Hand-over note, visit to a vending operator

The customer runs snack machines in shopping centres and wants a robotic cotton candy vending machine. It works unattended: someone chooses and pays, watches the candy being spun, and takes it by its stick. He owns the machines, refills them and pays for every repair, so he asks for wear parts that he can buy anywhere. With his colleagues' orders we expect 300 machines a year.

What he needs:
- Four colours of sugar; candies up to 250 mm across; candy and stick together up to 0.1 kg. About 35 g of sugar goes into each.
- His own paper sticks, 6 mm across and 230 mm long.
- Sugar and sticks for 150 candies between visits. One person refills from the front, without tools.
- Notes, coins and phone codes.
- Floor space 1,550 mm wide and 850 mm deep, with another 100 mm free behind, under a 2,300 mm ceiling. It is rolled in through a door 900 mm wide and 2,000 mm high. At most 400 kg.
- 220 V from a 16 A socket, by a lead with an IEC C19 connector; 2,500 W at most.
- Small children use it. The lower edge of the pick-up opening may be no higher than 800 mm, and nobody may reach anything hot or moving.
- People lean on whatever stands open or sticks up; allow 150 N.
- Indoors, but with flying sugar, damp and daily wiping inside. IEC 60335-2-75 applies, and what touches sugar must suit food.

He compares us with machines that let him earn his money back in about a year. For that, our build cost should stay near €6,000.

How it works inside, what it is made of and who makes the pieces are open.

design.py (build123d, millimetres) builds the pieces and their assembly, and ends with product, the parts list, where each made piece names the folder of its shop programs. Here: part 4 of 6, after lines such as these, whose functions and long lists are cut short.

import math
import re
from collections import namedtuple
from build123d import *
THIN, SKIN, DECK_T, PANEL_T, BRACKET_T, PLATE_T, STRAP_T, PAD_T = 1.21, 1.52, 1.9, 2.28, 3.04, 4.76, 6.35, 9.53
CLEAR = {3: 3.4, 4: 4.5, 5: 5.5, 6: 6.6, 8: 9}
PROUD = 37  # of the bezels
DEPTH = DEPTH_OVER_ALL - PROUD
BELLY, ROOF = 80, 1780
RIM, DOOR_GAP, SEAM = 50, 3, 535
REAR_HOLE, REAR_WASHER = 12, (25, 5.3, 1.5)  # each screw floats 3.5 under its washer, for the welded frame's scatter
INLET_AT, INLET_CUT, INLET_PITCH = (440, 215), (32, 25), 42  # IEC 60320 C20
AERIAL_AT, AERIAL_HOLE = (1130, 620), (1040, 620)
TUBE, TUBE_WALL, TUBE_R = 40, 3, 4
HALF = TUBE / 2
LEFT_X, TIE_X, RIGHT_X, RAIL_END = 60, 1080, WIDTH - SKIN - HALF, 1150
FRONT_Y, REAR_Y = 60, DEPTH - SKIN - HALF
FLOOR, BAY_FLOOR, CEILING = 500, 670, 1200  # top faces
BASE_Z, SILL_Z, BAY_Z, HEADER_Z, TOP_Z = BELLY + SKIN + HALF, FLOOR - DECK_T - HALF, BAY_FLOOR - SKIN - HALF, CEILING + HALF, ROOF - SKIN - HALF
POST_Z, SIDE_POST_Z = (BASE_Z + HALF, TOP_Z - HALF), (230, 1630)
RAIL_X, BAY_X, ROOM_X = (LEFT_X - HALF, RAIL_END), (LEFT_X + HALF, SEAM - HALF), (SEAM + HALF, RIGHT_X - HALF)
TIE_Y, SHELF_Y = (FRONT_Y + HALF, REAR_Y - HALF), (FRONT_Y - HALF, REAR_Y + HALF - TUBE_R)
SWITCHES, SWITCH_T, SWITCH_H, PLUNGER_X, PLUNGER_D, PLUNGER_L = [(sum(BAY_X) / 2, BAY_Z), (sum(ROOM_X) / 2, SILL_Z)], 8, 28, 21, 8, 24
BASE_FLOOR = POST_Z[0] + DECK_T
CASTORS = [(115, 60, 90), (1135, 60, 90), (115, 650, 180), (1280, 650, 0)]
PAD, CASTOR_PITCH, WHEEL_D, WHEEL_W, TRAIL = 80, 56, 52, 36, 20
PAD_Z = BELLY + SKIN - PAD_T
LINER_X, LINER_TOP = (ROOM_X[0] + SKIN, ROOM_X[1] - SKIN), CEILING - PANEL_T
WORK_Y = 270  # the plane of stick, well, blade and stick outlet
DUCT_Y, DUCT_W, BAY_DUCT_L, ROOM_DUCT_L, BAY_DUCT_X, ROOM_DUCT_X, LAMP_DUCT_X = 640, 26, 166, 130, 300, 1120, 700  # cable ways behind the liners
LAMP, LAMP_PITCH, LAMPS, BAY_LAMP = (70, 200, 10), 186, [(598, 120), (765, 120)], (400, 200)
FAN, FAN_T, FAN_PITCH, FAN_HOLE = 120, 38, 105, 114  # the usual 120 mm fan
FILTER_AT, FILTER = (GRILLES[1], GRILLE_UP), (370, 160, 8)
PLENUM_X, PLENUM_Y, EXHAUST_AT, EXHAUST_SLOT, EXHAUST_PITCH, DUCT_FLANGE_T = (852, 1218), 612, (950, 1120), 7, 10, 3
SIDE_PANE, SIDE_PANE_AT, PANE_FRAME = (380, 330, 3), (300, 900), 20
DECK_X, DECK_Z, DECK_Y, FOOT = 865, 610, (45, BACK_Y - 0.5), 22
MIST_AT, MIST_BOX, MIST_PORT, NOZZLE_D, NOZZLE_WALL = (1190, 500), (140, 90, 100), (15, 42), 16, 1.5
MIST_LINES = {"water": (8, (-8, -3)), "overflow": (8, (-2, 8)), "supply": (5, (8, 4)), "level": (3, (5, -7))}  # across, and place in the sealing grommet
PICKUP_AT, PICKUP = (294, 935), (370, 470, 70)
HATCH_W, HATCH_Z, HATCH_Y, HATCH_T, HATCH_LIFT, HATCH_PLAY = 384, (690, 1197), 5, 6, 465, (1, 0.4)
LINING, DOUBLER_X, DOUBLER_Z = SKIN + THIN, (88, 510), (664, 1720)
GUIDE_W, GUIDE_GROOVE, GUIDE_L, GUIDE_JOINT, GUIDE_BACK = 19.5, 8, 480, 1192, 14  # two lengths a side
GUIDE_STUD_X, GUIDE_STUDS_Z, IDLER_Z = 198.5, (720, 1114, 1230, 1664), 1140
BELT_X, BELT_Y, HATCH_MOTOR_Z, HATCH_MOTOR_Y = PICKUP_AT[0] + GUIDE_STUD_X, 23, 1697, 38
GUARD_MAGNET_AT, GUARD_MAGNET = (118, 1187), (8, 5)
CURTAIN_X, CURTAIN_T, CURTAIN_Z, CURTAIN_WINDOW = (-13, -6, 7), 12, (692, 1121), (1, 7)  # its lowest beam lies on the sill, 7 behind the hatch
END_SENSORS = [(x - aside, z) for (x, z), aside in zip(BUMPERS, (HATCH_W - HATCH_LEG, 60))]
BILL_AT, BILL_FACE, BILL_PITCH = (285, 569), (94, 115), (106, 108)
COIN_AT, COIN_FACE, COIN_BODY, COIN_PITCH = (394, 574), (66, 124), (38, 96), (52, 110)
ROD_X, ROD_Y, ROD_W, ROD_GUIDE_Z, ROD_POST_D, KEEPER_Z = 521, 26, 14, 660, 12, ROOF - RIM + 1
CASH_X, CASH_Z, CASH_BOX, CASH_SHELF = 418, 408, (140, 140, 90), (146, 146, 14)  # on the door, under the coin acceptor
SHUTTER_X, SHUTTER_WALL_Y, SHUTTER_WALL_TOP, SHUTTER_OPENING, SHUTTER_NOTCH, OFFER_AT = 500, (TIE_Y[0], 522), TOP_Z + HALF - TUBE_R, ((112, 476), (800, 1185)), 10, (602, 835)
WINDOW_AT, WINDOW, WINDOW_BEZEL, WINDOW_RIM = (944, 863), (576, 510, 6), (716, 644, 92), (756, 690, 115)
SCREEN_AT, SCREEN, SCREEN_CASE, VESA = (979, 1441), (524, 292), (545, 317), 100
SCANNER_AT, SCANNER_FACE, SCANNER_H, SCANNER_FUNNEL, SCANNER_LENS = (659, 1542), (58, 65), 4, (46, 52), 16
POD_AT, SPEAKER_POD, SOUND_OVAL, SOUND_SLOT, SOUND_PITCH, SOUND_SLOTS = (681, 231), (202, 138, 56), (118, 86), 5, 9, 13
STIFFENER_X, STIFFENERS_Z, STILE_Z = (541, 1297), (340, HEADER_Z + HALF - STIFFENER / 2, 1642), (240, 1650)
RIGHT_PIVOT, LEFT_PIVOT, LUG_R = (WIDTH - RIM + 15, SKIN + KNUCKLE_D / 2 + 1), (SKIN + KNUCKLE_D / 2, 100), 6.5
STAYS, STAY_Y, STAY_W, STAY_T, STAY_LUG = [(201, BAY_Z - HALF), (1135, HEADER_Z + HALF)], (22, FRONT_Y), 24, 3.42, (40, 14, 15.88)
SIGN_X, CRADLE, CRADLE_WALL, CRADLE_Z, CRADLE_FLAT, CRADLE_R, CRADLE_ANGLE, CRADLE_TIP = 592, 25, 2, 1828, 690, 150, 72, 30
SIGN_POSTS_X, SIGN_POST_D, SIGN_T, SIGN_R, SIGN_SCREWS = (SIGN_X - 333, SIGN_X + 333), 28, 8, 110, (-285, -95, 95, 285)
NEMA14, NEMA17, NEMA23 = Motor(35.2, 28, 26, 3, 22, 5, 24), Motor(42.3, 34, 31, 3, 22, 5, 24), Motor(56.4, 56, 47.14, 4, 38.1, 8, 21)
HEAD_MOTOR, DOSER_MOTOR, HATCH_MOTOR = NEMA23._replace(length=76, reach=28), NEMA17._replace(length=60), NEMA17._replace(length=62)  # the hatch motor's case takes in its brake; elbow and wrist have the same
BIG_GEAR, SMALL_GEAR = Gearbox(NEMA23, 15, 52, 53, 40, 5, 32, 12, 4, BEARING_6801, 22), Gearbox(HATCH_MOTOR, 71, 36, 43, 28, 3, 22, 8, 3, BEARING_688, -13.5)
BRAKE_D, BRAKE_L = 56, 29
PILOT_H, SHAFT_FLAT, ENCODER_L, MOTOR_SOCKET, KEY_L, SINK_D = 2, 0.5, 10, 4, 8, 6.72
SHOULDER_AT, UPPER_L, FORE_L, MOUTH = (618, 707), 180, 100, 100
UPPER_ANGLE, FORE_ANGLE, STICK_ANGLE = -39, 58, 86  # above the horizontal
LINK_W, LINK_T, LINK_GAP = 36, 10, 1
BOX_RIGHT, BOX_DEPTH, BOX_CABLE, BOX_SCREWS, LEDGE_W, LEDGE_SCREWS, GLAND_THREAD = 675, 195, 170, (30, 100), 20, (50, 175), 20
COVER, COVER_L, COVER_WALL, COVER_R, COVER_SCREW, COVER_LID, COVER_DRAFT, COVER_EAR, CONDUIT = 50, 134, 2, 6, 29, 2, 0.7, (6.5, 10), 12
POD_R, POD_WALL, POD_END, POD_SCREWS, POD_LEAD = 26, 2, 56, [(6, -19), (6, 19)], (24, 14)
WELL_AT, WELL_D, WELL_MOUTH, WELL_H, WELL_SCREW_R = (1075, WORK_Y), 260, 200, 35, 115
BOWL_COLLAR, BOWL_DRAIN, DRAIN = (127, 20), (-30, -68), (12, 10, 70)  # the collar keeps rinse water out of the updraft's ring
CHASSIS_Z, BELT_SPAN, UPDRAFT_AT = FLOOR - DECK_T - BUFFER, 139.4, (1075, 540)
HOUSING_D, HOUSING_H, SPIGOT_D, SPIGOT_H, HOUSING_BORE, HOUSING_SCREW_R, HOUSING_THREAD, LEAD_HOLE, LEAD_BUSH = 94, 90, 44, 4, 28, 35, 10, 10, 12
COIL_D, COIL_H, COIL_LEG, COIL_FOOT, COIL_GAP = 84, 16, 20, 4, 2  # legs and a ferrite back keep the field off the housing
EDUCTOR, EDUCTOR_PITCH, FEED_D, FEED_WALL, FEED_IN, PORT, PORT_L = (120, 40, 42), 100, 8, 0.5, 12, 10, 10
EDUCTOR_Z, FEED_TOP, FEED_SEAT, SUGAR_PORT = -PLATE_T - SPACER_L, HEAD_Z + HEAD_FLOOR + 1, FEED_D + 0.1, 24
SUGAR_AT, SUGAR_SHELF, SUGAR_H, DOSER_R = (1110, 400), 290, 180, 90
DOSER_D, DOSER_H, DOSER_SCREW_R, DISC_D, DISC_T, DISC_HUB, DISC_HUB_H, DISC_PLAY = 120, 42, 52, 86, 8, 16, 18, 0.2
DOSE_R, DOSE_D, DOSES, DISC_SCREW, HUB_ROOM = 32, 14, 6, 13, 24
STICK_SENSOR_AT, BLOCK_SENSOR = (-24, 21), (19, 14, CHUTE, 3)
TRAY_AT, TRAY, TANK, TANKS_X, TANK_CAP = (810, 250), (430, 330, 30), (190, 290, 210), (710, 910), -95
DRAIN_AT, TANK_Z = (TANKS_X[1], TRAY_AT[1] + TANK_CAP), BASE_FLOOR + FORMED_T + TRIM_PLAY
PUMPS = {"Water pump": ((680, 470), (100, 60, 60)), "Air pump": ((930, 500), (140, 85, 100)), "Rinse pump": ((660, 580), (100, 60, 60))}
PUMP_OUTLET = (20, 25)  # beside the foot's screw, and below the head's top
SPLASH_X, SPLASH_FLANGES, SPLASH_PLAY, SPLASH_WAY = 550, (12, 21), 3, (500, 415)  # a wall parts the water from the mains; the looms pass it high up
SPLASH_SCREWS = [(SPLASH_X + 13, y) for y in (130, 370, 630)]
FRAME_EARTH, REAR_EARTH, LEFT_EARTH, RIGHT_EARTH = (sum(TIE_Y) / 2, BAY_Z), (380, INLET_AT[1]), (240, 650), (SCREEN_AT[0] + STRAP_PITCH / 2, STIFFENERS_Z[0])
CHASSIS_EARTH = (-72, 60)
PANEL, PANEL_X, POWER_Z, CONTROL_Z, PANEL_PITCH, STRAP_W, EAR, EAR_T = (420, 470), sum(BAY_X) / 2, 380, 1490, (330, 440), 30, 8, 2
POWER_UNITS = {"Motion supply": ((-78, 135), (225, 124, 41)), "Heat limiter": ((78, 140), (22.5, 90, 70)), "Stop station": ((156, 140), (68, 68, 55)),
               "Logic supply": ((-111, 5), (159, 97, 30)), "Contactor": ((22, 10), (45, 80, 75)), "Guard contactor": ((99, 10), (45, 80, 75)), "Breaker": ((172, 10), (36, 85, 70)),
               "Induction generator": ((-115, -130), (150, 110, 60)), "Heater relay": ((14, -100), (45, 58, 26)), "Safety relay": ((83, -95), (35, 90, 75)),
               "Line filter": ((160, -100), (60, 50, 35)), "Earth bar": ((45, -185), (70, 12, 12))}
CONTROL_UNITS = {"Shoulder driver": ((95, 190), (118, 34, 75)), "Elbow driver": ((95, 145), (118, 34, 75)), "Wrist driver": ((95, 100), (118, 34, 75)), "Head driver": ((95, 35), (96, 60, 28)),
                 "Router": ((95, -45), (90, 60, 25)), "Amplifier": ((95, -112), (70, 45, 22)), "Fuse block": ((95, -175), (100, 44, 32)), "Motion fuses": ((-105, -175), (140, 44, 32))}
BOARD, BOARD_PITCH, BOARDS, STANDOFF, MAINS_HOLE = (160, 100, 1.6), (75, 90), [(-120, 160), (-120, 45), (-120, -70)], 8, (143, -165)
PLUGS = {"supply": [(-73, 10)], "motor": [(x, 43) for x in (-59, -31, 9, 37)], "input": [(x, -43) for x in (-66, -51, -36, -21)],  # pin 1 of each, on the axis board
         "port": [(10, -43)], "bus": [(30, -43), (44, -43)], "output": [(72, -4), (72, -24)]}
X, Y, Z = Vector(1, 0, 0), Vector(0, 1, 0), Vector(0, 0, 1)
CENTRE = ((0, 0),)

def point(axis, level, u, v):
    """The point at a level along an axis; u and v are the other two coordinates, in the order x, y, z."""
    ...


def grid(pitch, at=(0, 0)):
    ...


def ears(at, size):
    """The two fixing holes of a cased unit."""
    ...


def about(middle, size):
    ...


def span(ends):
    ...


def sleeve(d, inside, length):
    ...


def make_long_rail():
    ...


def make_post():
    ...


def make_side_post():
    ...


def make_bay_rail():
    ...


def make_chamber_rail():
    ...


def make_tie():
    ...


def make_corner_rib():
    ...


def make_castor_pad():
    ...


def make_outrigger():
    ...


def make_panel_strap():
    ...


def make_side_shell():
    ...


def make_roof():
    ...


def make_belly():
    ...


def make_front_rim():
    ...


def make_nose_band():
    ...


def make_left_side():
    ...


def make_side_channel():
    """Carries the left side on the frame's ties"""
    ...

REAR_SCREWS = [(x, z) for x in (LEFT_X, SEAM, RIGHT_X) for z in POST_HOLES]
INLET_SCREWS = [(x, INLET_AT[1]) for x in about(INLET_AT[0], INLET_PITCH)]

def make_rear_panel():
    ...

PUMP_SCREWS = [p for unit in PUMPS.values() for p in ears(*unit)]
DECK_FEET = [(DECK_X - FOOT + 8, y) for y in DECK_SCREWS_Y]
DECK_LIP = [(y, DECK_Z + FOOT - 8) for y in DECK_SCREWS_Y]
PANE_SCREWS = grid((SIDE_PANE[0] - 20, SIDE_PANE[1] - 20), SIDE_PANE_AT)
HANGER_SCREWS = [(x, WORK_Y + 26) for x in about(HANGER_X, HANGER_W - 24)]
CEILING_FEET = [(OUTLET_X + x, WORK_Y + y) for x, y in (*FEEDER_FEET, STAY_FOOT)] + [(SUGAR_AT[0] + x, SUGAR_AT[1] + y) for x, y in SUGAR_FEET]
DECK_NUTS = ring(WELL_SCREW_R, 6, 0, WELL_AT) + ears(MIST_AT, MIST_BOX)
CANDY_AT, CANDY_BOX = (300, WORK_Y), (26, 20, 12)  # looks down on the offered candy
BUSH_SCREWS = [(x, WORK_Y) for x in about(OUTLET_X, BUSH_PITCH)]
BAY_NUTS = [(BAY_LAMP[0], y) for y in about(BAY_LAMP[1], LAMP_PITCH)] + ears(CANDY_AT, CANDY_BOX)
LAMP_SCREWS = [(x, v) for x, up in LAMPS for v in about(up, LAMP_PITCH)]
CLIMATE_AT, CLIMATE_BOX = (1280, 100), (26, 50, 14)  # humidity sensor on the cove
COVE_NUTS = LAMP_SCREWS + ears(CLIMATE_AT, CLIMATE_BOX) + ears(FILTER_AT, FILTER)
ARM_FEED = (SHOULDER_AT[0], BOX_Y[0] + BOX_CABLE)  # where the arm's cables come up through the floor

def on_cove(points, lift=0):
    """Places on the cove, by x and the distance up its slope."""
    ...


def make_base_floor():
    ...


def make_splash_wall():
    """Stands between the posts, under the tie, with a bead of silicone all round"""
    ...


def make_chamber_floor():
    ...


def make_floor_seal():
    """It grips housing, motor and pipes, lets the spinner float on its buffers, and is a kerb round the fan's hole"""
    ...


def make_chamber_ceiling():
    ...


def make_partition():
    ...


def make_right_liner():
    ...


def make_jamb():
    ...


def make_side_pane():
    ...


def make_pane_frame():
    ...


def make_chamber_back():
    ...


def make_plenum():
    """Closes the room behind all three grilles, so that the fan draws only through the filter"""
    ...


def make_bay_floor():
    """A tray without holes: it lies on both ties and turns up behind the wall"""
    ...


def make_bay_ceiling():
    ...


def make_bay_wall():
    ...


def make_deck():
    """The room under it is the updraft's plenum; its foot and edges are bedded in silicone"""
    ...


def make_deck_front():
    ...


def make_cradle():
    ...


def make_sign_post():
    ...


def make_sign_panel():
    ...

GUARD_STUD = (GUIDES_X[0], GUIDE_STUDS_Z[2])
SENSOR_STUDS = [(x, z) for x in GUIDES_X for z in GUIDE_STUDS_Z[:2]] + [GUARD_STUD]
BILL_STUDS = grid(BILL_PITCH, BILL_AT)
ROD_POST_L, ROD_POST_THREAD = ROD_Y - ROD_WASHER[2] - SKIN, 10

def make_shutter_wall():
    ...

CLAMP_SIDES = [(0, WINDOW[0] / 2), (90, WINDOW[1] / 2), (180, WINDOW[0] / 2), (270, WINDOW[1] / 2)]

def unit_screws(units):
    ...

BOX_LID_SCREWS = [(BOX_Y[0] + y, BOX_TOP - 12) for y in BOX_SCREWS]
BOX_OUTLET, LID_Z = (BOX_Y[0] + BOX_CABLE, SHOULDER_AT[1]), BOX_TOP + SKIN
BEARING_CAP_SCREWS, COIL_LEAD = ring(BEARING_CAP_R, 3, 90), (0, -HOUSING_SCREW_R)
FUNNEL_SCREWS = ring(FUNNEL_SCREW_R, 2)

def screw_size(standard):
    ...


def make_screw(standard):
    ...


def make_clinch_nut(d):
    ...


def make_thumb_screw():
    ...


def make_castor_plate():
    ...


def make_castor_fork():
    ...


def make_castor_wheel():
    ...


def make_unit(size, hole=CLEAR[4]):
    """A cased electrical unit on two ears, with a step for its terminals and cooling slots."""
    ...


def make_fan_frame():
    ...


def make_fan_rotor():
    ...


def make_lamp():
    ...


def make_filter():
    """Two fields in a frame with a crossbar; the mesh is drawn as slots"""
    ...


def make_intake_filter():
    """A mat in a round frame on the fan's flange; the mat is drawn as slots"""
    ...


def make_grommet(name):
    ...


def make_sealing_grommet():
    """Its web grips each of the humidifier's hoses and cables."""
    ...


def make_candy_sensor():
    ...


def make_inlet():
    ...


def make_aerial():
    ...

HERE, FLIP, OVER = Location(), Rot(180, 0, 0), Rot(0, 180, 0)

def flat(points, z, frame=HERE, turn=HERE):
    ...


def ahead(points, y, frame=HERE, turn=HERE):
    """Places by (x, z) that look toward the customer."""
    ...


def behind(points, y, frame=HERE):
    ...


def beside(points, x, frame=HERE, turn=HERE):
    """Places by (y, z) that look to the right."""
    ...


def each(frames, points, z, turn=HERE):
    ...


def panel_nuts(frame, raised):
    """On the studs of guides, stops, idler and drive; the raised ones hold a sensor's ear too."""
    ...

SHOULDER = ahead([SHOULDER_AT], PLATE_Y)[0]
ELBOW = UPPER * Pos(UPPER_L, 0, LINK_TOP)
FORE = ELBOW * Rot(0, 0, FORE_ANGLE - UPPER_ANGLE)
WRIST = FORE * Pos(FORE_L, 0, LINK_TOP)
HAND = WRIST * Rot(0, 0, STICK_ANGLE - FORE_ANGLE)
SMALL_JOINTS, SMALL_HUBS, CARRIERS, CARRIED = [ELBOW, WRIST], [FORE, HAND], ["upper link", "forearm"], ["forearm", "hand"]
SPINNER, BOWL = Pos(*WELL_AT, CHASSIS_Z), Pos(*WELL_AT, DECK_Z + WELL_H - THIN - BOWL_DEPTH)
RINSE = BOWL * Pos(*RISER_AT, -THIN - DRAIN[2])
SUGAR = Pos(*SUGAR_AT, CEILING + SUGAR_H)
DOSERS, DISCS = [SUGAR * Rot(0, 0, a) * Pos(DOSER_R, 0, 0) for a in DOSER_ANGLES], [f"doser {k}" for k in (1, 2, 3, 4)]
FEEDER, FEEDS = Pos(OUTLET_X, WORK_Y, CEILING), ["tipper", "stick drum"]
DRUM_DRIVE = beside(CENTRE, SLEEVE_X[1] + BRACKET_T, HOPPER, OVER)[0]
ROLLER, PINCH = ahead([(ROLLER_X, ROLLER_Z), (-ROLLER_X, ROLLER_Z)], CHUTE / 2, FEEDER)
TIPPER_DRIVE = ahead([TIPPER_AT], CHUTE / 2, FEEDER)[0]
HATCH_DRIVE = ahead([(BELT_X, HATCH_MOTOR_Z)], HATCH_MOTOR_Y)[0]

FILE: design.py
SHUTTER = Pos(SHUTTER_X, 0, 0) * Rot(0, 0, 90)  # takes the hatch's pieces to the shutter's wall
WALLS, PANELS, PULLEYS, IDLERS = ["left door", "frame"], ["hatch", "shutter"], ["hatch pulley", "shutter pulley"], ["idler", "shutter idler"]
DOOR_NUTS = panel_nuts(HERE, SENSOR_STUDS) + behind(BILL_STUDS, LINING + 3) + behind([LEFT_EARTH], LINING) + behind(grid(COIN_PITCH, COIN_AT), SKIN)
SHUTTER_NUTS, CASH = panel_nuts(SHUTTER, [GUARD_STUD]), Pos(CASH_X, SKIN + CASH_SHELF[1] / 2, CASH_Z)
ROD_GUIDE = behind([(ROD_X, ROD_GUIDE_Z)], SKIN + ROD_POST_L)[0]
STAY_LUGS = [Pos(x, y, z) * turn for (x, z), turn in zip(STAYS, (OVER, HERE)) for y in STAY_Y]
STAY_PINS, STAY_ENDS, STAY_BARS = each(STAY_LUGS, CENTRE, STAY_LUG[2]), ["left door", "frame", "right door", "frame"], ["left stay", "right stay"]
CLAMPS = [ahead([WINDOW_AT], SKIN)[0] * Rot(0, 0, angle) * Pos(half, 0, 0) for angle, half in CLAMP_SIDES]
GATES, GATE_SLIDES = each(DOSERS, [(DOSE_R, 0)], DOSER_H), [f"gate {k}" for k in (1, 2, 3, 4)]
POWER, CONTROL = ahead([(PANEL_X, POWER_Z), (PANEL_X, CONTROL_Z)], TIE_Y[1] - STRAP_T - PANEL_T)
FANS = [Pos(*UPDRAFT_AT, FLOOR - DECK_T) * FLIP, *behind([EXHAUST_AT], PLENUM_Y + THIN)]
SWIVELS, FORKS, WHEELS = [Pos(x, y, PAD_Z) * Rot(0, 0, a) for x, y, a in CASTORS], [f"swivel {k}" for k in (1, 2, 3, 4)], [f"wheel {k}" for k in (1, 2, 3, 4)]
SIGN, ENDS_Y = Pos(SIGN_X, FRONT_Y, CRADLE_Z), (FRONT_Y, REAR_Y)
OUTWARD = {FRONT_Y: Rot(0, 0, 180), REAR_Y: HERE}
TIES = [(LEFT_X, BASE_Z), (SEAM, BASE_Z), (TIE_X, BASE_Z), (SEAM, SILL_Z), (RIGHT_X, SILL_Z), (LEFT_X, BAY_Z), (SEAM, BAY_Z),
        (LEFT_X, HEADER_Z), (SEAM, HEADER_Z), (RIGHT_X, HEADER_Z), (LEFT_X, TOP_Z), (SEAM, TOP_Z), (TIE_X, TOP_Z)]

SCREWS = {"Castor bolt": "ISO7380 M6x12", "Rear screw": "ISO7380 M5x12", "Inlet screw": "ISO7380 M3x8", "Sign bolt": "ISO4762 M8x16", "Sign screw": "ISO7380 M4x16",
          "Deck screw": "ISO7380 M4x8", "Liner screw": "ISO7380 M3x6", "Fan screw": "TAPPING 4.8x13", "Unit screw": "ISO7380 M4x8", "Panel screw": "ISO7380 M5x10",
          "Board screw": "ISO7380 M3x6", "Switch screw": "ISO7380 M5x16", "Hanger screw": "ISO7380 M5x8", "Blade screw": "ISO7380 M3x5", "Cove screw": "ISO7380 M3x6",
          "Coin screw": "ISO7380 M4x10", "Speaker screw": "ISO7380 M4x10", "Cam screw": "ISO4762 M5x12", "Clip screw": "ISO7380 M3x30", "Hatch motor screw": "ISO7380 M3x6", "Pane screw": "ISO7380 M3x8",
          "Bezel screw": "TAPPING 4.2x25", "Speaker pod screw": "TAPPING 4.2x16", "Strap screw": "ISO7380 M4x10", "Pump screw": "ISO7380 M4x8", "Mist screw": "ISO7380 M4x8",
          "Shoulder bolt": "ISO4762 M5x16", "Big gear screw": "ISO4762 M5x12", "Small gear screw": "ISO4762 M3x12", "Cover screw": "TAPPING 2.9x16", "Lid screw": "ISO7380 M4x6",
          "Link set screw": "ISO4026 M4x10", "Shoulder cap screw": "ISO7380 M4x12", "Elbow cap screw": "ISO7380 M3x12", "Mount screw": "ISO7380 M3x12", "Chuck screw": "ISO7380 M3x12",
          "Pod screw": "ISO4762 M3x30", "Socket set screw": "ISO4026 M3x4", "Hub set screw": "ISO4026 M3x5", "Pulley set screw": "ISO4026 M4x6", "Drum set screw": "ISO4026 M4x16",
          "Well screw": "ISO7380 M4x40", "Housing screw": "ISO4762 M4x12", "Coil screw": "ISO4762 M4x12", "Head screw": "ISO7380 M4x25", "Head motor screw": "ISO7380 M4x10",
          "Eductor screw": "ISO4762 M4x80", "Chassis screw": "ISO7380 M6x10", "Buffer screw": "ISO7380 M6x8", "Doser motor screw": "ISO10642 M3x6", "Doser screw": "ISO4762 M3x45",
          "Shelf screw": "ISO7380 M5x8", "Feeder motor screw": "ISO10642 M3x6", "Drum motor screw": "ISO10642 M3x6", "Chute screw": "ISO7380 M3x16", "Sensor screw": "ISO7380 M3x12",
          "Motor plate screw": "ISO7380 M4x8", "Bearing plate screw": "ISO7380 M4x12", "Hopper screw": "ISO7380 M3x6", "Tipper set screw": "ISO4026 M3x10", "Feeder screw": "ISO7380 M5x8",
          "Frame earth screw": "ISO7380 M5x10", "Door earth screw": "ISO7380 M4x8", "Chassis earth screw": "ISO7380 M4x8", "Hub screw": "ISO7380 M3x8", "Bush screw": "ISO7380 M5x10",
          "Bearing cap screw": "ISO7380 M3x8", "Duct screw": "ISO4762 M3x45", "Wall screw": "ISO7380 M4x8"}
STUDS = {"Long stud": 18, "Idler stud": 35, "Short stud": 10}
CLINCHED = {"Right liner": (3, beside(DECK_LIP + PANE_SCREWS, ROOM_X[1])), "Chamber back": (3, each(on_cove(COVE_NUTS), CENTRE, -SKIN, FLIP)),
            "Bay ceiling": (3, flat(BAY_NUTS, CEILING)), "Rear panel": (3, ahead(INLET_SCREWS, DEPTH - SKIN)), "Plenum": (3, ahead(grid(FAN_PITCH, EXHAUST_AT), PLENUM_Y)),
            "Base floor": (4, flat(PUMP_SCREWS + SPLASH_SCREWS, POST_Z[0], turn=FLIP)), "Chamber floor": (4, flat(DECK_FEET, FLOOR - DECK_T, turn=FLIP)), "Deck": (4, flat(DECK_NUTS, DECK_Z - DECK_T, turn=FLIP)),
            "Power plate": (4, flat(unit_screws(POWER_UNITS), -PANEL_T, POWER, FLIP)), "Control plate": (4, flat(unit_screws(CONTROL_UNITS), -PANEL_T, CONTROL, FLIP)),
            "Shoulder box": (4, beside(BOX_LID_SCREWS, BOX_RIGHT - PANEL_T, turn=OVER)), "Chamber ceiling": (5, flat(HANGER_SCREWS + BUSH_SCREWS, CEILING) + flat(CEILING_FEET, LINER_TOP, turn=FLIP))}
PLACES, BODIES, BOXES = {}, {"frame": []}, {}


def fit(name, piece, places, body="frame"):
    """Copies of a piece, all on one body or shared out evenly among several."""
    places, bodies = places if isinstance(places, list) else [places], body if isinstance(body, list) else [body]
    shapes = [place * piece for place in places]
    for k, (place, shape) in enumerate(zip(places, shapes)):
        copy = f"{name}-{len(copies(name)) + 1}"
        PLACES[copy], BOXES[copy] = place, shape.bounding_box(optimal=False)
        BODIES.setdefault(bodies[k * len(bodies) // len(places)], []).append(copy)
    return shapes


def screws(name, places, body="frame"):
    return fit(name, make_screw(SCREWS[name]), places, body)


def clinch_nuts(d):
    return fit(f"Clinch nut M{d}", make_clinch_nut(d), [place for size, places in CLINCHED.values() if size == d for place in places])


def nuts_of(sheet):
    d, places = CLINCHED[sheet]
    return [copy for copy in copies(f"Clinch nut M{d}") if any(PLACES[copy] is place for place in places)]


def unit(name):
    panel, (at, size) = (POWER, POWER_UNITS[name]) if name in POWER_UNITS else (CONTROL, CONTROL_UNITS[name])
    return fit(name, make_unit(size), panel * Pos(*at, 0))


def copies(name, *numbers):
    """All copies of a piece, or those numbered."""
    return [f"{name}-{k}" for k in numbers] or [c for c in PLACES if name in (c, c.rpartition("-")[0])]


def motor(use, k=1):
    return [f"{use} stator-{k}", f"{use} rotor-{k}"]


def on(body, *names):
    return [copy for copy in named(names) if copy in BODIES[body]]


def named(what):
    return copies(what) if isinstance(what, str) else [c for item in what for c in named(item)]


def way_of(place, axis=Z):
    return [round(v, 6) for v in (place * Pos(axis)).position - place.position]


def spot(place, x=0, y=0, z=0):
    return [round(v, 4) for v in (place * Pos(x, y, z)).position]


def put(what, way=Z, travel=60):
    return {"put": named(what), "from": list(way), "travel": travel}


def by_path(what, *path):
    """A step of several straight moves, from its place outward."""
    return {"put": named(what), "path": [list(move) for move in path]}


def along(what, axis=Z, travel=None, then=()):
    """Steps that bring each copy in along its own axis; a screw comes from its own length away."""
    steps = {}
    for copy in named(what):
        way, far = way_of(PLACES[copy], axis), travel or screw_size(SCREWS[copy.rpartition("-")[0]])[1] + 2
        steps.setdefault(tuple(way), by_path([], Vector(way) * far, *then) if then else put([], way, far))["put"].append(copy)
    return list(steps.values())


def group(name, steps, *path, **more):
    """A unit that is built on the bench; path leads from its place outward."""
    return [{"group": name, "steps": steps}, {**by_path([], *path), "put": ["@" + name], **more}]


def clinched(sheet, *path, then=()):
    """A sheet gets its nuts under the press before it goes in."""
    return group(sheet.lower(), [put(sheet), *along(nuts_of(sheet), travel=10), *then], *path)


def panel_steps(k, back, *out):
    """Hangs the hatch (1) or the shutter (2) on its studs, which point along back; out leads on from there."""
    panel, wall, guides = PANELS[k - 1], WALLS[k - 1], copies("Hatch guide")[4 * k - 4:4 * k]
    across, off, moved = back.cross(Z), [back * 40, *out], lambda z: {copy: [0, 0, z] for copy in BODIES[panel]}
    return [
        *group(panel, [put(panel.capitalize()), put(on(panel, "End flag"), -back), put(on(panel, "Guard magnet", "Belt clip", "Hatch lip"), back), *along(on(panel, "Clip screw")),
                       put(guides[0], -across), put(guides[1], across)], *off),
        {**by_path(guides[2:], back * 20, Z * 52, back * 40, *out), "aside": moved(GUIDE_JOINT - HATCH_Z[1] - 0.5)},
        by_path([*on(wall, "Bumper"), f"End sensor-{2 * k}"], *off), {**by_path(f"End sensor-{2 * k - 1}", *off), "aside": moved(30)}, by_path([f"Idler hub-{k}", f"Idler-{k}"], *off),
        by_path(on(wall, "Guard switch"), back * 10, Z * 80, *off),
        *group(panel + " drive", [put(f"Hatch bracket-{k}"), put(motor("Hatch", k), back), *along(on(wall, "Hatch motor screw")), put(f"Hatch pulley-{k}", -back), *along(f"Hub set screw-{5 + k}")], *off),
        {"put": [f"Hatch belt-{k}"], "in_place": "wound"}, by_path([f"Idler guard-{k}", f"Clip plate-{k}"], *off), by_path(on(panel, "Clip nut"), *off)]


def join(kind, first, second):
    """Joins each copy of the first to those of the second that it meets."""
    meet = lambda a, b: all(low <= high + 0.3 for low, high in zip([*a.min, *b.min], [*b.max, *a.max]))
    return [[a, b, kind] for a in named(first) for b in named(second) if meet(BOXES[a], BOXES[b])]


def hinge(name, on, place, moves=None, **more):
    return {"name": name, "type": "hinge", "on": on, "moves": moves or name, "at": spot(place), "axis": way_of(place), **more}


def slide(name, on, place, axis, ends, **more):
    return {"name": name, "type": "slide", "on": on, "moves": name, "at": spot(place), "axis": list(axis), "range": ends, **more}


def made(material, finish, *names, **more):
    return {name: {"folder": name.lower().replace(" ", "_"), "material": material, "finish": finish, **more} for name in names}


def bought(what, material, finish, grams, *threads, **more):
    return {"bought": what, "material": material, "finish": finish, "grams": grams, **({"threads": [t for some in threads for t in some]} if threads else {}), **more}


def thread(d, start, end, at=CENTRE, axis="z", male=False):
    pitch = {3: 0.5, 4: 0.7, 5: 0.8, 6: 1, 8: 1.25}.get(d, 1.5)
    return [{"male": male, "d": d, "pitch": pitch, "from": list(point(axis, start, *p)), "to": list(point(axis, end, *p))} for p in at]


def reach(x, z, angle):
    """The arm's joint values that put the wrist at (x, z) with the stick at an angle above the horizontal."""
    dx, dz = x - SHOULDER_AT[0], z - SHOULDER_AT[1]
    bend = math.acos((dx * dx + dz * dz - UPPER_L ** 2 - FORE_L ** 2) / (2 * UPPER_L * FORE_L))
    upper = math.degrees(math.atan2(dz, dx) - math.atan2(FORE_L * math.sin(bend), UPPER_L + FORE_L * math.cos(bend)))
    shoulder, elbow = upper - UPPER_ANGLE, math.degrees(bend) - FORE_ANGLE + UPPER_ANGLE
    return {"shoulder": round(shoulder, 2), "elbow": round(elbow, 2), "wrist": round(angle - STICK_ANGLE - shoulder - elbow, 2)}


# ---------------------------------------------------------------- cables and hoses
LOOM_Y, UNDER_Z, OVER_Z, DOOR_LOOM_Y = 565, 438, 1265, 22  # where looms run: before the plates, under the floor, over the ceiling, on the left door
PIGTAIL = (-0.8, 0, 0.8)  # a home sensor's three wires
LANES = iter(range(24))  # of the duct behind the pickup bay


def run(d, corners, body="frame"):
    """Points and directions along clipped straights, with bends of 3.5 diameters."""
    corners = [Vector(*c) for c in corners]
    ways = [(b - a).normalized() for a, b in zip(corners, corners[1:])]
    stops = [(corners[0], ways[0])]
    for corner, after, a, b in zip(corners[1:], corners[2:], ways, ways[1:]):
        cut = min(3.5 * d * math.tan(math.radians(a.get_angle(b)) / 2), 0.95 * (corner - stops[-1][0]).length, 0.7 * (after - corner).length)
        stops += [(corner - a * cut, a), (corner + b * cut, b)] * (cut > 0.2)
    return [[body, [round(v, 1) for v in p], [round(v, 3) for v in way]] for p, way in [*stops, (corners[-1], ways[-1])]]


def cable(d, *runs, finish="black rubber"):
    """Each run is a list of corners on the frame, or a body and its corners; between runs the cable flexes."""
    return {"d": d, "finish": finish, "through": [stop for r in runs for stop in (run(d, r[1], r[0]) if isinstance(r[0], str) else run(d, r))]}


def spots(place, *points):
    return [spot(place, *p) for p in points]


def lead_out(at):
    return [at, (at[0], LOOM_Y, at[2])]


def terminal(name, aside=0):
    panel, (at, (_, h, depth)) = (POWER, POWER_UNITS[name]) if name in POWER_UNITS else (CONTROL, CONTROL_UNITS[name])
    return lead_out(spot(panel, at[0] + aside, at[1] - h / 2 + 5, 0.7 * depth if h > 40 else depth))


def socket(board, kind, number=1):
    (u, v), (x, y) = BOARDS[board - 1], PLUGS[kind][number - 1]
    return lead_out(spot(CONTROL, u + x, v + y, STANDOFF - PANEL_T + BOARD[2]))


def wire(d, start, *rest, finish="grey rubber"):
    """From one end's lead-out, along ways, to the other's."""
    return cable(d, [*start, *[corner for way in rest[:-1] for corner in way], *rest[-1][::-1]], finish=finish)


def duct(low=570):
    """Down from the control bay, in a lane of its own."""
    column, row = divmod(next(LANES), 2)
    x, y, out = BAY_DUCT_X - 66 + 12 * column, DUCT_Y - 6 + 12 * row, LOOM_Y - 12 - 12 * row
    top, bottom = CEILING + 42 + 10 * row, BAY_FLOOR - 42 - 12 * row
    return [(x, out, top + 90), (x, out, top), (x, y, top), (x, y, bottom), (x, out, bottom), (x, out, low)]


def through_wall():
    """Through the splash wall's grommet, toward the power bay."""
    return [point("x", SPLASH_X + x, *SPLASH_WAY) for x in (30, -60)]


def below(*corners):
    """A lead-out that goes on under the chamber's floor to the power bay."""
    x, y, _ = corners[-1]
    return [*corners, (x, y, UNDER_Z), *through_wall()]

def mist(line, z=DECK_Z):
    x, y = MIST_LINES[line][1]
    return MIST_AT[0] + x, MIST_AT[1] + y, z


def above(*corners):
    """A lead-out that goes on over the chamber's ceiling to the control bay."""
    x, _, z = corners[-1]
    return [*corners, (x, LOOM_Y + 20, z), (BAY_X[1], LOOM_Y + 20, z)]


def up_behind(x, *corners):
    """A lead-out that goes on behind the chamber and up through its ceiling."""
    near, _, z = corners[-1]
    return above(*corners, (near, DUCT_Y, z), (x, DUCT_Y, z), (x, DUCT_Y, OVER_Z))


def from_cove(at, x):
    return up_behind(x, *spots(on_cove([at])[0], (0, 0, 0), (0, 0, -55)))


def from_shutter(*corners):
    """A lead-out in the shutter's frame that goes on, clear of its belt, to the control plate."""
    x, _, z = corners[-1]
    return spots(SHUTTER, *corners, (x, 130, z), (LOOM_Y - 40, 130, z))


def to_left_door(d, start, z, *corners, finish="grey rubber"):
    """Crosses beside the pivot, round the outside of the front post."""
    y = DOOR_LOOM_Y
    return cable(d, [*start, (y, LOOM_Y - 40, z), (y, LEFT_PIVOT[1] + 60, z)],
                 ("left door", [(y, 75, z - 60), (y, 52, z - 60), (50, y, z - 60), (80, y, z - 60), (80, y, Vector(corners[0]).Z), *corners]), finish=finish)


def to_right_door(d, start, z, *corners, finish="grey rubber"):
    """Hangs in a loop beside the hinges."""
    x = STIFFENER_X[1]
    across = [(BAY_X[1], LOOM_Y + 45, z)] if z > FLOOR else [*through_wall()[::-1], (DECK_X, LOOM_Y + 45, z)]
    return cable(d, [*start, *across, (x, LOOM_Y + 45, z), (x, 160, z)], ("right door", corners), finish=finish)


def sensor_wire(joint, body, y):
    """From the conduit's end, past the motor's corner and through the lid, to the home sensor."""
    out, back = -SMALL_GEAR.d / 2 - 2, COVER_END + 4
    return cable(0.8, (body, spots(joint, (-8 - y, y, back), (out - y, out + y, back), (out - y, out + y, -38), (out, y, -22), (out, y, 1.6 - LINK_T), (SMALL_GEAR.home, y, 1.6 - LINK_T))))


def motor_lead(joint, body):
    back = -LINK_T - SMALL_GEAR.length - SMALL_GEAR.motor.length
    return cable(2, (body, spots(joint, (-7, 4, COVER_END + 4), (-14, 14, COVER_END + 4), (-14, 14, back))))


def encoder_lead(joint, body):
    plug = -LINK_T - SMALL_GEAR.length - SMALL_GEAR.motor.length - ENCODER_L - MOTOR_SOCKET
    return cable(2, (body, spots(joint, (-7, -2, COVER_END + 4), (0, -10, plug - 8), (0, -10, plug))))


def onward_lead(joint, body):
    return cable(2, (body, spots(joint, *[(x, 0, COVER_END + z) for x, z in ((INTO, 4), (INTO, 14), (ONWARD, 14), (ONWARD, 5))])))


def in_box(x, y, *points):
    """A lead-out in the shoulder's frame, down through the floor."""
    corners = spots(SHOULDER, *points)
    return below(*corners, (ARM_FEED[0] + x, ARM_FEED[1] + y, FLOOR + 80))


def from_coil(x, aside=0):
    """A lead-out down through the spindle's housing."""
    y = COIL_LEAD[1] + aside
    return below(*spots(SPINNER, (x, y, HOUSING_H + COIL_LEG), (x, y, -30 - x), (-130, y, -30 - x)))


COVER_END, INTO, ONWARD, GLAND = -LINK_T - COVER_LID - COVER_L, -7, 7, Vector(BOX_RIGHT + 22, *BOX_OUTLET)
BREAKOUT = Vector(170, LOOM_Y - 40, CONTROL_Z + 50)  # where the conduit's five cables part
MOTOR_END, PLUG_END, EARTH, HOSE = -LINK_T - BIG_GEAR.length - NEMA23.length, -NEMA17.length - MOTOR_SOCKET, "#8fbf2a rubber", "white rubber"
ENCODER_END, GUARD_TOP, CAP_Z = MOTOR_END - BRAKE_L - ENCODER_L - MOTOR_SOCKET, GUARD_STUD[1] + 8, TANK_Z + TANK[2] + 18
SWITCH_LEADS = [[(x + PLUNGER_X + 11, 36, z + dz), (x + 54 + dz, 36, z + dz), (x + 54 + dz, 36, z - 36), (x + 54 + dz, 120, z - 36)] for x, z in SWITCHES for dz in (-4, 4)]
GUARD_LEAD = [(GUARD_MAGNET_AT[0], GUIDE_BACK + 4, z) for z in (GUARD_TOP, GUARD_TOP + 50)]
CURTAIN_BACKS, CURTAIN_Y = about(PICKUP_AT[0], 2 * (GUIDE_STUD_X + CURTAIN_X[2])), GUIDE_BACK + CURTAIN_T / 2
WATER_HEAD, _, RINSE_HEAD = [Vector(at[0] + w / 3, at[1], BASE_FLOOR + h) for at, (w, _, h) in PUMPS.values()]
WATER_OUT, AIR_OUT, RINSE_OUT = [[Vector(at[0] + w / 2 + x, at[1] + PUMP_OUTLET[0], BASE_FLOOR + h + z) for x, z in ((0, -PUMP_OUTLET[1]), (70, -PUMP_OUTLET[1]), (70, 90))] for at, (w, _, h) in PUMPS.values()]
PUMP_LEADS = [below((at[0] - w / 2, at[1], BASE_FLOOR + 30), (at[0] - w / 2 - 35, at[1], BASE_FLOOR + 30)) for at, (w, _, _) in PUMPS.values()]
MAINS = ("Breaker", "Line filter", "Contactor", "Guard contactor", "Heater relay", "Induction generator")

CABLES = [
    # The arm's conduit: to the elbow, on to the wrist, and a thin loop to the spindle
    *[wire(3, start, [BREAKOUT + X * 2 * k, BREAKOUT + (2 * k, 0, 25)])
      for k, start in enumerate([socket(1, "motor"), *[terminal(name, aside) for name in ("Elbow driver", "Wrist driver") for aside in (15, 40)]], -2)],
    cable(CONDUIT, [BREAKOUT, *duct(SPLASH_WAY[1]), through_wall()[1], (*ARM_FEED, SPLASH_WAY[1]), (*ARM_FEED, GLAND.Z), GLAND + X * 2],
          [(735, 540, 705), (726, 582, 700)], ("upper link", [(726, 582, 602), (734, 540, 599)]),  # a free loop; the shoulder's range takes 300 of it
          ("upper link", spots(ELBOW, (INTO, 0, COVER_END - 12), (INTO, 0, COVER_END + 5)))),
    # This loop leaves along the elbow's axis, and has 350 of free length to twist in.
    cable(CONDUIT, ("upper link", spots(ELBOW, (ONWARD, 0, COVER_END + 5), (ONWARD, 0, COVER_END - 4))), ("upper link", spots(ELBOW, (ONWARD, 0, COVER_END - 93), (ONWARD, 0, COVER_END - 95))),
          ("forearm", spots(FORE, (FORE_L / 2 - 1, 0, COVER_END - 140), (FORE_L / 2 + 1, 0, COVER_END - 140))), ("forearm", spots(WRIST, (INTO, 0, COVER_END - 105), (INTO, 0, COVER_END + 5)))),
    cable(4, ("forearm", spots(WRIST, (ONWARD, 0, COVER_END + 5), (ONWARD, 0, COVER_END - 26), (30, 34, COVER_END - 26), (30, 34, -70))),
          ("hand", spots(HAND, (POD_LEAD[0], POD_R + 8, POD_LEAD[1]), (POD_LEAD[0], 14, POD_LEAD[1])))),
    *[lead(joint, body) for joint, body in zip(SMALL_JOINTS, CARRIERS) for lead in (motor_lead, encoder_lead, onward_lead)],
    *[sensor_wire(joint, body, y) for joint, body in zip(SMALL_JOINTS, CARRIERS) for y in PIGTAIL],
    wire(6, terminal("Shoulder driver", 48), duct(UNDER_Z), in_box(0, -11, (0, -NEMA23.side / 2, MOTOR_END + 4), (0, -70, MOTOR_END + 4))),
    wire(4, terminal("Shoulder driver", 32), duct(UNDER_Z), in_box(-11, 0, (-BRAKE_D / 2, 0, MOTOR_END - 15), (-45, 0, MOTOR_END - 15), (-45, -60, MOTOR_END - 15))),
    wire(4, terminal("Shoulder driver", 20), duct(UNDER_Z), in_box(11, 2, (0, -10, ENCODER_END), (0, -10, ENCODER_END - 8), (30, -50, ENCODER_END - 8))),
    *[cable(0.8, spots(SHOULDER, (BIG_GEAR.home, y, 1.6 - LINK_T), (27.5, y, 1.6 - LINK_T), (27.5, y, -30), (42, y, -45))) for y in PIGTAIL],
    wire(3, terminal("Shoulder driver", 8), duct(UNDER_Z), in_box(9, -6, (42, 0, -45), (42, -60, -60))),

    # Mains and earth
    wire(7, lead_out((INLET_AT[0], DEPTH - 22, INLET_AT[1] - 4)), terminal("Breaker", 8)),
    *[wire(7, terminal(a, -8), terminal(b, 12)) for a, b in zip(MAINS, MAINS[1:])],
    wire(5, terminal("Line filter", -20), terminal("Logic supply", 60)),
    wire(5, terminal("Contactor", -16), terminal("Motion supply", 90)),
    wire(6, terminal("Induction generator", 50), from_coil(-1.8)),
    wire(3, lead_out((INLET_AT[0], DEPTH - 22, INLET_AT[1] + 4)), terminal("Earth bar", 28), finish=EARTH),
    cable(3, [point("y", DEPTH - 22, *INLET_AT), point("y", DEPTH - 35, *INLET_AT), point("y", DEPTH - 35, *REAR_EARTH), point("y", DEPTH - 10, *REAR_EARTH)], finish=EARTH),
    wire(3, terminal("Earth bar", -28), [point("x", BAY_X[0] + x, *FRAME_EARTH) for x in (2.7, 30)], finish=EARTH),
    to_left_door(3, terminal("Earth bar", -12), 400, point("y", 25, *LEFT_EARTH), point("y", 11, *LEFT_EARTH), finish=EARTH),
    to_right_door(3, terminal("Earth bar", 12), 200, (1270, 42, RIGHT_EARTH[1]), point("y", 42, *RIGHT_EARTH), point("y", 28.7, *RIGHT_EARTH), finish=EARTH),
    wire(3, terminal("Earth bar"), below(spot(SPINNER, *CHASSIS_EARTH, -PLATE_T - 2.2)), finish=EARTH),

    # 24 V and 12 V
    wire(9, terminal("Motion fuses", 62), duct(), terminal("Motion supply", -30)),
    wire(7, terminal("Motion supply", -10), terminal("Guard contactor", -17)),
    wire(7, terminal("Motion fuses", 49), duct(), terminal("Guard contactor", 19)),
    *[wire(5, terminal("Motion fuses", 12 * k - 72), socket(k, "supply")) for k in (1, 2, 3)],
    *[wire(5, terminal("Motion fuses", 12 * k - 24), terminal(name + " driver", -40)) for k, name in enumerate(("Shoulder", "Elbow", "Wrist", "Head"))],
    wire(4, terminal("Motion fuses", 24), duct(UNDER_Z), below(*spots(FANS[0], (-FAN / 2, 0, 20), (-FAN / 2 - 30, 0, 20)))),
    wire(4, terminal("Motion fuses", 36), up_behind(ROOM_DUCT_X, *spots(FANS[1], (-FAN / 2, 0, 8), (-FAN / 2 - 30, 0, 8)))),
    wire(6, terminal("Fuse block", -42), duct(), terminal("Logic supply", -30)),
    *[wire(4, terminal("Fuse block", aside), terminal(name, -20)) for name, aside in (("Router", -30), ("Amplifier", -20))],
    wire(4, terminal("Fuse block", -10), [(*BAY_LAMP, CEILING - SKIN), (*BAY_LAMP, OVER_Z)]),
    *[wire(4, terminal("Fuse block", 6 * lane - 4), from_cove(at, LAMP_DUCT_X + 12 * lane)) for lane, at in enumerate(LAMPS)],
    *[wire(4, terminal("Fuse block", aside), terminal("Router", aside)) for aside in (12, 24)],  # these join the looms to the doors

    # Stop circuit
    wire(4, terminal("Fuse block", 36), duct(), terminal("Stop station", -15)),
    wire(4, SWITCH_LEADS[0], terminal("Stop station", 15)),
    wire(4, SWITCH_LEADS[1], below(*SWITCH_LEADS[2])),
    wire(4, below(*SWITCH_LEADS[3]), terminal("Contactor", 2)),

    # Guard circuit: supply, both switches, the coil by way of the limiter, its mirror contact, and the relay's status
    wire(4, terminal("Stop station", -25), terminal("Safety relay", -12)),
    wire(4, from_shutter(*GUARD_LEAD), duct(), terminal("Safety relay", -8)),
    to_left_door(4, terminal("Safety relay", -4), 480, (100, DOOR_LOOM_Y, GUARD_TOP + 50), *GUARD_LEAD[::-1]),
    wire(4, terminal("Safety relay"), terminal("Heat limiter", -5)),
    wire(4, terminal("Heat limiter"), terminal("Guard contactor", -1)),
    wire(3, terminal("Guard contactor", 4), terminal("Safety relay", 4)),
    wire(3, socket(3, "input", 4), duct(), terminal("Safety relay", 8)),
    wire(3, terminal("Heater relay", -16), terminal("Safety relay", 12)),  # the run line of board 2 goes on to the relay's enable input
    wire(2, terminal("Heat limiter", 5), from_coil(1.5, 3.3)),

    # Bus and driver ports
    wire(4, terminal("Router", 4), socket(3, "bus", 2)),
    *[wire(4, socket(k + 1, "bus"), socket(k, "bus", 2)) for k in (1, 2)],
    wire(4, socket(1, "bus"), terminal("Shoulder driver", -24)),
    *[wire(4, terminal(a, -10), terminal(b, -24)) for a, b in (("Shoulder driver", "Elbow driver"), ("Elbow driver", "Wrist driver"))],
    wire(4, terminal("Wrist driver", -10), duct(), terminal("Induction generator", -40)),
    wire(3, socket(1, "port"), duct(UNDER_Z), below(*spots(FANS[0], (-FAN / 2, 10, 20), (-FAN / 2 - 30, 10, 20)))),
    wire(4, socket(2, "port"), duct(), terminal("Heater relay", 2)),
    wire(4, socket(3, "port"), terminal("Head driver", -12)),
    wire(3, terminal("Router", 36), [(AERIAL_AT[0] - 11, AERIAL_AT[1], ROOF + 2), (AERIAL_HOLE[0] + 25, AERIAL_AT[1], ROOF + 13), (*AERIAL_HOLE, ROOF + 13), (*AERIAL_HOLE, POST_Z[1] - 20), (BAY_X[1], LOOM_Y, POST_Z[1] - 20)]),

    # Spinner, air and water
    wire(7, terminal("Head driver", 30), duct(UNDER_Z), below(*spots(SPINNER, (HEAD_MOTOR.side / 2, BELT_SPAN, 10), (135, BELT_SPAN, 10)))),
    wire(3, socket(2, "input", 2), duct(UNDER_Z), from_coil(3.2)),
    wire(4, socket(2, "input"), from_cove(CLIMATE_AT, ROOM_DUCT_X + 36)),
    wire(3, socket(2, "input", 3), duct(UNDER_Z), below(mist("level"))),
    wire(3, socket(2, "input", 4), duct(UNDER_Z), below((TANKS_X[0] - 21, DRAIN_AT[1], CAP_Z))),
    cable(3, [(TANKS_X[0] + 25, DRAIN_AT[1], CAP_Z - 6), (TANKS_X[1] - 25, DRAIN_AT[1], CAP_Z - 6)], finish="grey rubber"),
    wire(4, socket(1, "output"), duct(UNDER_Z), PUMP_LEADS[2]),
    wire(4, socket(2, "output"), duct(UNDER_Z), PUMP_LEADS[0]),
    wire(5, socket(2, "output", 2), duct(UNDER_Z), below(mist("supply"))),
    wire(5, socket(3, "output"), duct(UNDER_Z), PUMP_LEADS[1]),

    # Dosers and stick feeder
    *[wire(4, socket(2, "motor", k), above(*spots(doser, (0, 0, -BRACKET_T - DOSER_MOTOR.length - MOTOR_SOCKET), (0, 0, -80 - 6 * k)))) for k, doser in enumerate(DOSERS, 1)],
    wire(4, socket(3, "motor"), above(spot(ROLLER, z=-DOSER_MOTOR.length - MOTOR_SOCKET - BRACKET_T))),
    wire(4, socket(3, "motor", 2), above(*spots(DRUM_DRIVE, (0, 0, PLUG_END), (0, 0, -65)))),
    wire(3, socket(3, "input"), above(*spots(FEEDER, (STICK_SENSOR_AT[0] - 7, 0, STICK_SENSOR_AT[1]), (-100, 0, STICK_SENSOR_AT[1]), (-100, 0, OVER_Z - CEILING)))),
    wire(4, socket(3, "motor", 3), above(spot(TIPPER_DRIVE, z=PLUG_END - BRACKET_T))),

    # Shutter and bay
    *[wire(4, start, spots(SHUTTER * HATCH_DRIVE, (x, 0, -HATCH_MOTOR.length - MOTOR_SOCKET), (x, 0, -96))) for start, x in ((socket(3, "motor", 4), -3), (socket(3, "output", 2), 3))],
    wire(3, socket(3, "input", 2), from_shutter((END_SENSORS[0][0] - 7, 8, END_SENSORS[0][1]), (84, 8, END_SENSORS[0][1]), (84, 8, OVER_Z))),
    wire(3, socket(3, "input", 3), from_shutter(*[(END_SENSORS[1][0] - x, 8, END_SENSORS[1][1]) for x in (7, 35)])),
    wire(3, socket(1, "input", 4), [(*CANDY_AT, CEILING - SKIN), (*CANDY_AT, OVER_Z + 15)]),

    # Doors
    *[to_left_door(4, start, 1500 + x, (400, DOOR_LOOM_Y, HATCH_MOTOR_Z + x), *spots(HATCH_DRIVE, (-45, x, -86), (x, 0, -86), (x, 0, -HATCH_MOTOR.length - MOTOR_SOCKET)))
      for start, x in ((socket(1, "motor", 2), -3), (socket(1, "output", 2), 3))],
    *[to_left_door(3, socket(1, "input", k), 1380 + 10 * k, (x - 28, DOOR_LOOM_Y, z), (x - 16, 8, z), (x - 7, 8, z)) for k, (x, z) in enumerate(END_SENSORS, 2)],
    to_left_door(4, socket(1, "input"), 1420, (CURTAIN_BACKS[0], CURTAIN_Y, 1070)),
    cable(4, ("left door", [(CURTAIN_BACKS[0], CURTAIN_Y, 740), (74, CURTAIN_Y, 740), (74, 8, 659), (509, 8, 659), (509, CURTAIN_Y, 740), (CURTAIN_BACKS[1], CURTAIN_Y, 740)])),
    cable(2, ("left door", [(185, LINING, 699), (185, 3.8, 696), (185, 3.8, 683), (170, 23, 680), (105, 23, 680), (105, 23, CURTAIN_Z[0])])),  # the trim's contact, to the curtain's receiver
    to_left_door(5, terminal("Router", 12), 1370, (160, DOOR_LOOM_Y, BILL_AT[1]), (200, 60, BILL_AT[1]), (BILL_AT[0] - 43, 60, BILL_AT[1])),
    cable(4, ("left door", [(BILL_AT[0] + 43, 90, COIN_AT[1]), (COIN_AT[0] - COIN_BODY[0] / 2, 90, COIN_AT[1])])),
    to_right_door(6, terminal("Router", 24), 1620, (1280, 50, SCREEN_AT[1]), (1260, 15, SCREEN_AT[1]), (SCREEN_AT[0] + 130, 15, SCREEN_AT[1])),
    to_right_door(4, terminal("Amplifier", 20), 1560, (1285, 33, 1400), (1285, 33, 1380), (1324.5, 33, 1330), (1324.5, 20, 1290), (1324.5, 20, 440), (1324.5, 33, 400), (1285, 33, 350),
                  (1285, 33, 300), (1200, 28, POD_AT[1]), (POD_AT[0] + 26, 28, POD_AT[1])),
    to_right_door(3, terminal("Amplifier"), 1600, (1274, 50, SCREEN_AT[1] + 20), (1254, 15, SCREEN_AT[1] + 20), (SCREEN_AT[0] + 130, 15, SCREEN_AT[1] + 20)),
    cable(4, ("right door", [point("y", 20 - PROUD, *SCANNER_AT), point("y", 18, *SCANNER_AT), (800, 18, 1500), (SCREEN_AT[0] - 130, 18, 1500)])),

    # Hoses: sugar; air; water to both pumps, and on to humidifier and rinse riser; overflow and bowl to the waste tank
    cable(12, [(*SUGAR_AT, CEILING + 90), (*SUGAR_AT, CEILING + 32), (WELL_AT[0], DUCT_Y, CEILING + 32), *spots(SPINNER, (0, DUCT_Y - WORK_Y, EDUCTOR_Z - SUGAR_PORT), (0, 27, EDUCTOR_Z - SUGAR_PORT))], finish=HOSE),
    cable(12, [*AIR_OUT, (*WELL_AT, AIR_OUT[-1].Z), spot(SPINNER, z=EDUCTOR_Z - EDUCTOR[2] - 7)], finish=HOSE),
    *[cable(8, [(TANKS_X[0] + x, DRAIN_AT[1], BASE_FLOOR + 8), (TANKS_X[0] + x, DRAIN_AT[1], CAP_Z + 50), (head.X, head.Y, CAP_Z + 50), head], finish=HOSE) for head, x in ((WATER_HEAD, 6), (RINSE_HEAD, -6))],
    cable(8, [*WATER_OUT, mist("water", WATER_OUT[-1].Z), mist("water")], finish=HOSE),
    cable(8, [*RINSE_OUT, (1030, 430, 290), *spots(RINSE, (0, 0, -160), (0, 0, 0))], finish=HOSE),
    cable(8, [mist("overflow"), mist("overflow", UNDER_Z - 10), (DRAIN_AT[0], DRAIN_AT[1] + 11, CAP_Z + 60), (DRAIN_AT[0], DRAIN_AT[1] + 11, CAP_Z - 18)], finish=HOSE),
    cable(16, [spot(BOWL, *BOWL_DRAIN, -THIN - DRAIN[2]), spot(SPINNER, *BOWL_DRAIN, -68), (DRAIN_AT[0], DRAIN_AT[1] - 7, CAP_Z + 45), (DRAIN_AT[0], DRAIN_AT[1] - 7, CAP_Z - 18)], finish=HOSE),
]


if __name__ == "__main__":
    assembly = Compound(children=[
        *fit("Long rail", make_long_rail(), [Pos(RAIL_X[0], y, z) for z in (BASE_Z, TOP_Z) for y in ENDS_Y]),  # Long rail
        *fit("Post", make_post(), [Pos(x, y, POST_Z[0]) * OUTWARD[y] for x in (LEFT_X, SEAM) for y in ENDS_Y]),  # Post
        *fit("Side post", make_side_post(), [Pos(RIGHT_X, y, SIDE_POST_Z[0]) * OUTWARD[y] for y in ENDS_Y]),  # Side post
        *fit("Bay rail", make_bay_rail(), [Pos(BAY_X[0], y, z) for z in (BAY_Z, HEADER_Z) for y in ENDS_Y]),  # Bay rail
        *fit("Chamber rail", make_chamber_rail(), [Pos(ROOM_X[0], y, z) for z in (SILL_Z, HEADER_Z) for y in ENDS_Y]),  # Chamber rail
        *fit("Tie", make_tie(), [Pos(x, TIE_Y[0], z) * Rot(0, 0, 90) for x, z in TIES]),  # Tie
        *fit("Corner rib", make_corner_rib(), [Pos(0, y, z) * turn for z, turn in ((0, HERE), (BELLY + ROOF, FLIP)) for y in about(sum(TIE_Y) / 2, span(TIE_Y) - PLATE_T)]),  # Corner rib
        *fit("Castor pad", make_castor_pad(), [Pos(x, y, PAD_Z) for x, y, _ in CASTORS[:3]]),  # Castor pad
        *fit("Outrigger", make_outrigger(), SWIVELS[3]),  # Outrigger
        *fit("Panel strap", make_panel_strap(), each([POWER, CONTROL], [(0, v) for v in about(0, PANEL_PITCH[1])], -PANEL_T)),  # Panel strap
        *fit("Side shell", make_side_shell(), HERE),  # Side shell
        *fit("Roof", make_roof(), HERE),  # Roof
        *fit("Belly", make_belly(), HERE),  # Belly
        *fit("Front rim", make_front_rim(), HERE),  # Front rim
        *fit("Nose band", make_nose_band(), [Pos(0, 0, BELLY), Pos(0, 0, ROOF - RIM)]),  # Nose band
        *fit("Left side", make_left_side(), HERE),  # Left side
        *fit("Side channel", make_side_channel(), [Pos(0, sum(TIE_Y) / 2, z) for z in (BAY_Z, HEADER_Z)]),  # Side channel
        *fit("Rear panel", make_rear_panel(), HERE),  # Rear panel
        *fit("Rear washer", sleeve(*REAR_WASHER), behind(REAR_SCREWS, DEPTH)),  # Rear washer
        *screws("Rear screw", behind(REAR_SCREWS, DEPTH + REAR_WASHER[2])),  # Rear screw
        *fit("Mains inlet", make_inlet(), behind([INLET_AT], DEPTH)),  # Mains inlet
        *screws("Inlet screw", behind(INLET_SCREWS, DEPTH + 3)),  # Inlet screw
        *fit("Aerial", make_aerial(), Pos(*AERIAL_AT, ROOF)),  # Aerial
        *fit("Roof grommet", make_grommet("Roof grommet"), Pos(*AERIAL_HOLE, ROOF)),  # Roof grommet
        *fit("Loom grommet", make_grommet("Loom grommet"), flat([ARM_FEED], FLOOR - DECK_T, turn=FLIP) + flat([MAINS_HOLE], 0, POWER)),  # Loom grommet
        *fit("Sealing grommet", make_sealing_grommet(), Pos(*MIST_AT, FLOOR)),  # Sealing grommet
        *fit("Wall grommet", make_grommet("Wall grommet"), beside([SPLASH_WAY], SPLASH_X + THIN)),  # Wall grommet
        *fit("Door grommet", make_grommet("Door grommet"), behind([SCANNER_AT], SKIN), "right door"),  # Door grommet
        *fit("Castor plate", make_castor_plate(), SWIVELS),  # Castor plate
        *fit("Castor fork", make_castor_fork(), SWIVELS, FORKS),  # Castor fork
        *fit("Castor wheel", make_castor_wheel(), SWIVELS, WHEELS),  # Castor wheel
        *screws("Castor bolt", each(SWIVELS, grid(CASTOR_PITCH), -3, FLIP)),  # Castor bolt

        *fit("Cradle", make_cradle(), SIGN),  # Cradle
        *fit("Sign post", make_sign_post(), [Pos(x, FRONT_Y, ROOF) for x in SIGN_POSTS_X]),  # Sign post
        *fit("Sign panel", make_sign_panel(), SIGN),  # Sign panel
        *screws("Sign screw", behind([(x, 0) for x in SIGN_SCREWS], CRADLE / 2 + SIGN_T, SIGN)),  # Sign screw
        *screws("Sign bolt", [Pos(x, FRONT_Y, TOP_Z + HALF - TUBE_WALL) * FLIP for x in SIGN_POSTS_X]),  # Sign bolt

        *fit("Base floor", make_base_floor(), HERE),  # Base floor
        *fit("Splash wall", make_splash_wall(), HERE),  # Splash wall
        *screws("Wall screw", flat(SPLASH_SCREWS, BASE_FLOOR + THIN)),  # Wall screw
        *fit("Chamber floor", make_chamber_floor(), HERE),  # Chamber floor
        *fit("Floor seal", make_floor_seal(), Pos(*WELL_AT, FLOOR)),  # Floor seal
        *fit("Chamber ceiling", make_chamber_ceiling(), HERE),  # Chamber ceiling
        *fit("Partition", make_partition(), HERE),  # Partition
        *fit("Right liner", make_right_liner(), HERE),  # Right liner
        *fit("Jamb", make_jamb(), HERE),  # Jamb
        *fit("Chamber back", make_chamber_back(), HERE),  # Chamber back
        *fit("Bay floor", make_bay_floor(), HERE),  # Bay floor
        *fit("Bay ceiling", make_bay_ceiling(), HERE),  # Bay ceiling
        *fit("Bay wall", make_bay_wall(), HERE),  # Bay wall
        *fit("Shutter wall", make_shutter_wall(), HERE),  # Shutter wall
        *fit("Plenum", make_plenum(), HERE),  # Plenum
        *fit("Side pane", make_side_pane(), HERE),  # Side pane
        *fit("Pane frame", make_pane_frame(), HERE),  # Pane frame
        *screws("Pane screw", beside(PANE_SCREWS, LINER_X[1] - SIDE_PANE[2] - THIN, turn=OVER)),  # Pane screw
        *fit("Deck", make_deck(), HERE),  # Deck
        *fit("Deck front", make_deck_front(), HERE),  # Deck front
        *screws("Deck screw", flat(DECK_FEET, FLOOR + DECK_T)),  # Deck screw
        *screws("Liner screw", beside(DECK_LIP, LINER_X[1] - DECK_T, turn=OVER)),  # Liner screw
        *fit("Lamp", make_lamp(), on_cove(LAMPS) + flat([BAY_LAMP], CEILING - SKIN, turn=FLIP)),  # Lamp
        *fit("Climate sensor", make_unit(CLIMATE_BOX, CLEAR[3]), on_cove([CLIMATE_AT])),  # Climate sensor

        *fit("Candy sensor", make_candy_sensor(), flat([CANDY_AT], CEILING - SKIN, turn=FLIP)),  # Candy sensor
        *screws("Cove screw", on_cove(LAMP_SCREWS + ears(CLIMATE_AT, CLIMATE_BOX), EAR_T) + flat(BAY_NUTS, CEILING - SKIN - EAR_T, turn=FLIP)),  # Cove screw
        *fit("Filter", make_filter(), on_cove([FILTER_AT])),  # Filter
        *fit("Thumb screw", make_thumb_screw(), on_cove(ears(FILTER_AT, FILTER), EAR_T) + flat(FUNNEL_SCREWS, -2 * BRACKET_T, SUGAR, FLIP)),  # Thumb screw
        *fit("Fan frame", make_fan_frame(), FANS),  # Fan frame
        *fit("Fan rotor", make_fan_rotor(), FANS, ["updraft fan", "exhaust fan"]),  # Fan rotor
        *fit("Intake filter", make_intake_filter(), FANS[0] * Pos(0, 0, FAN_T)),  # Intake filter
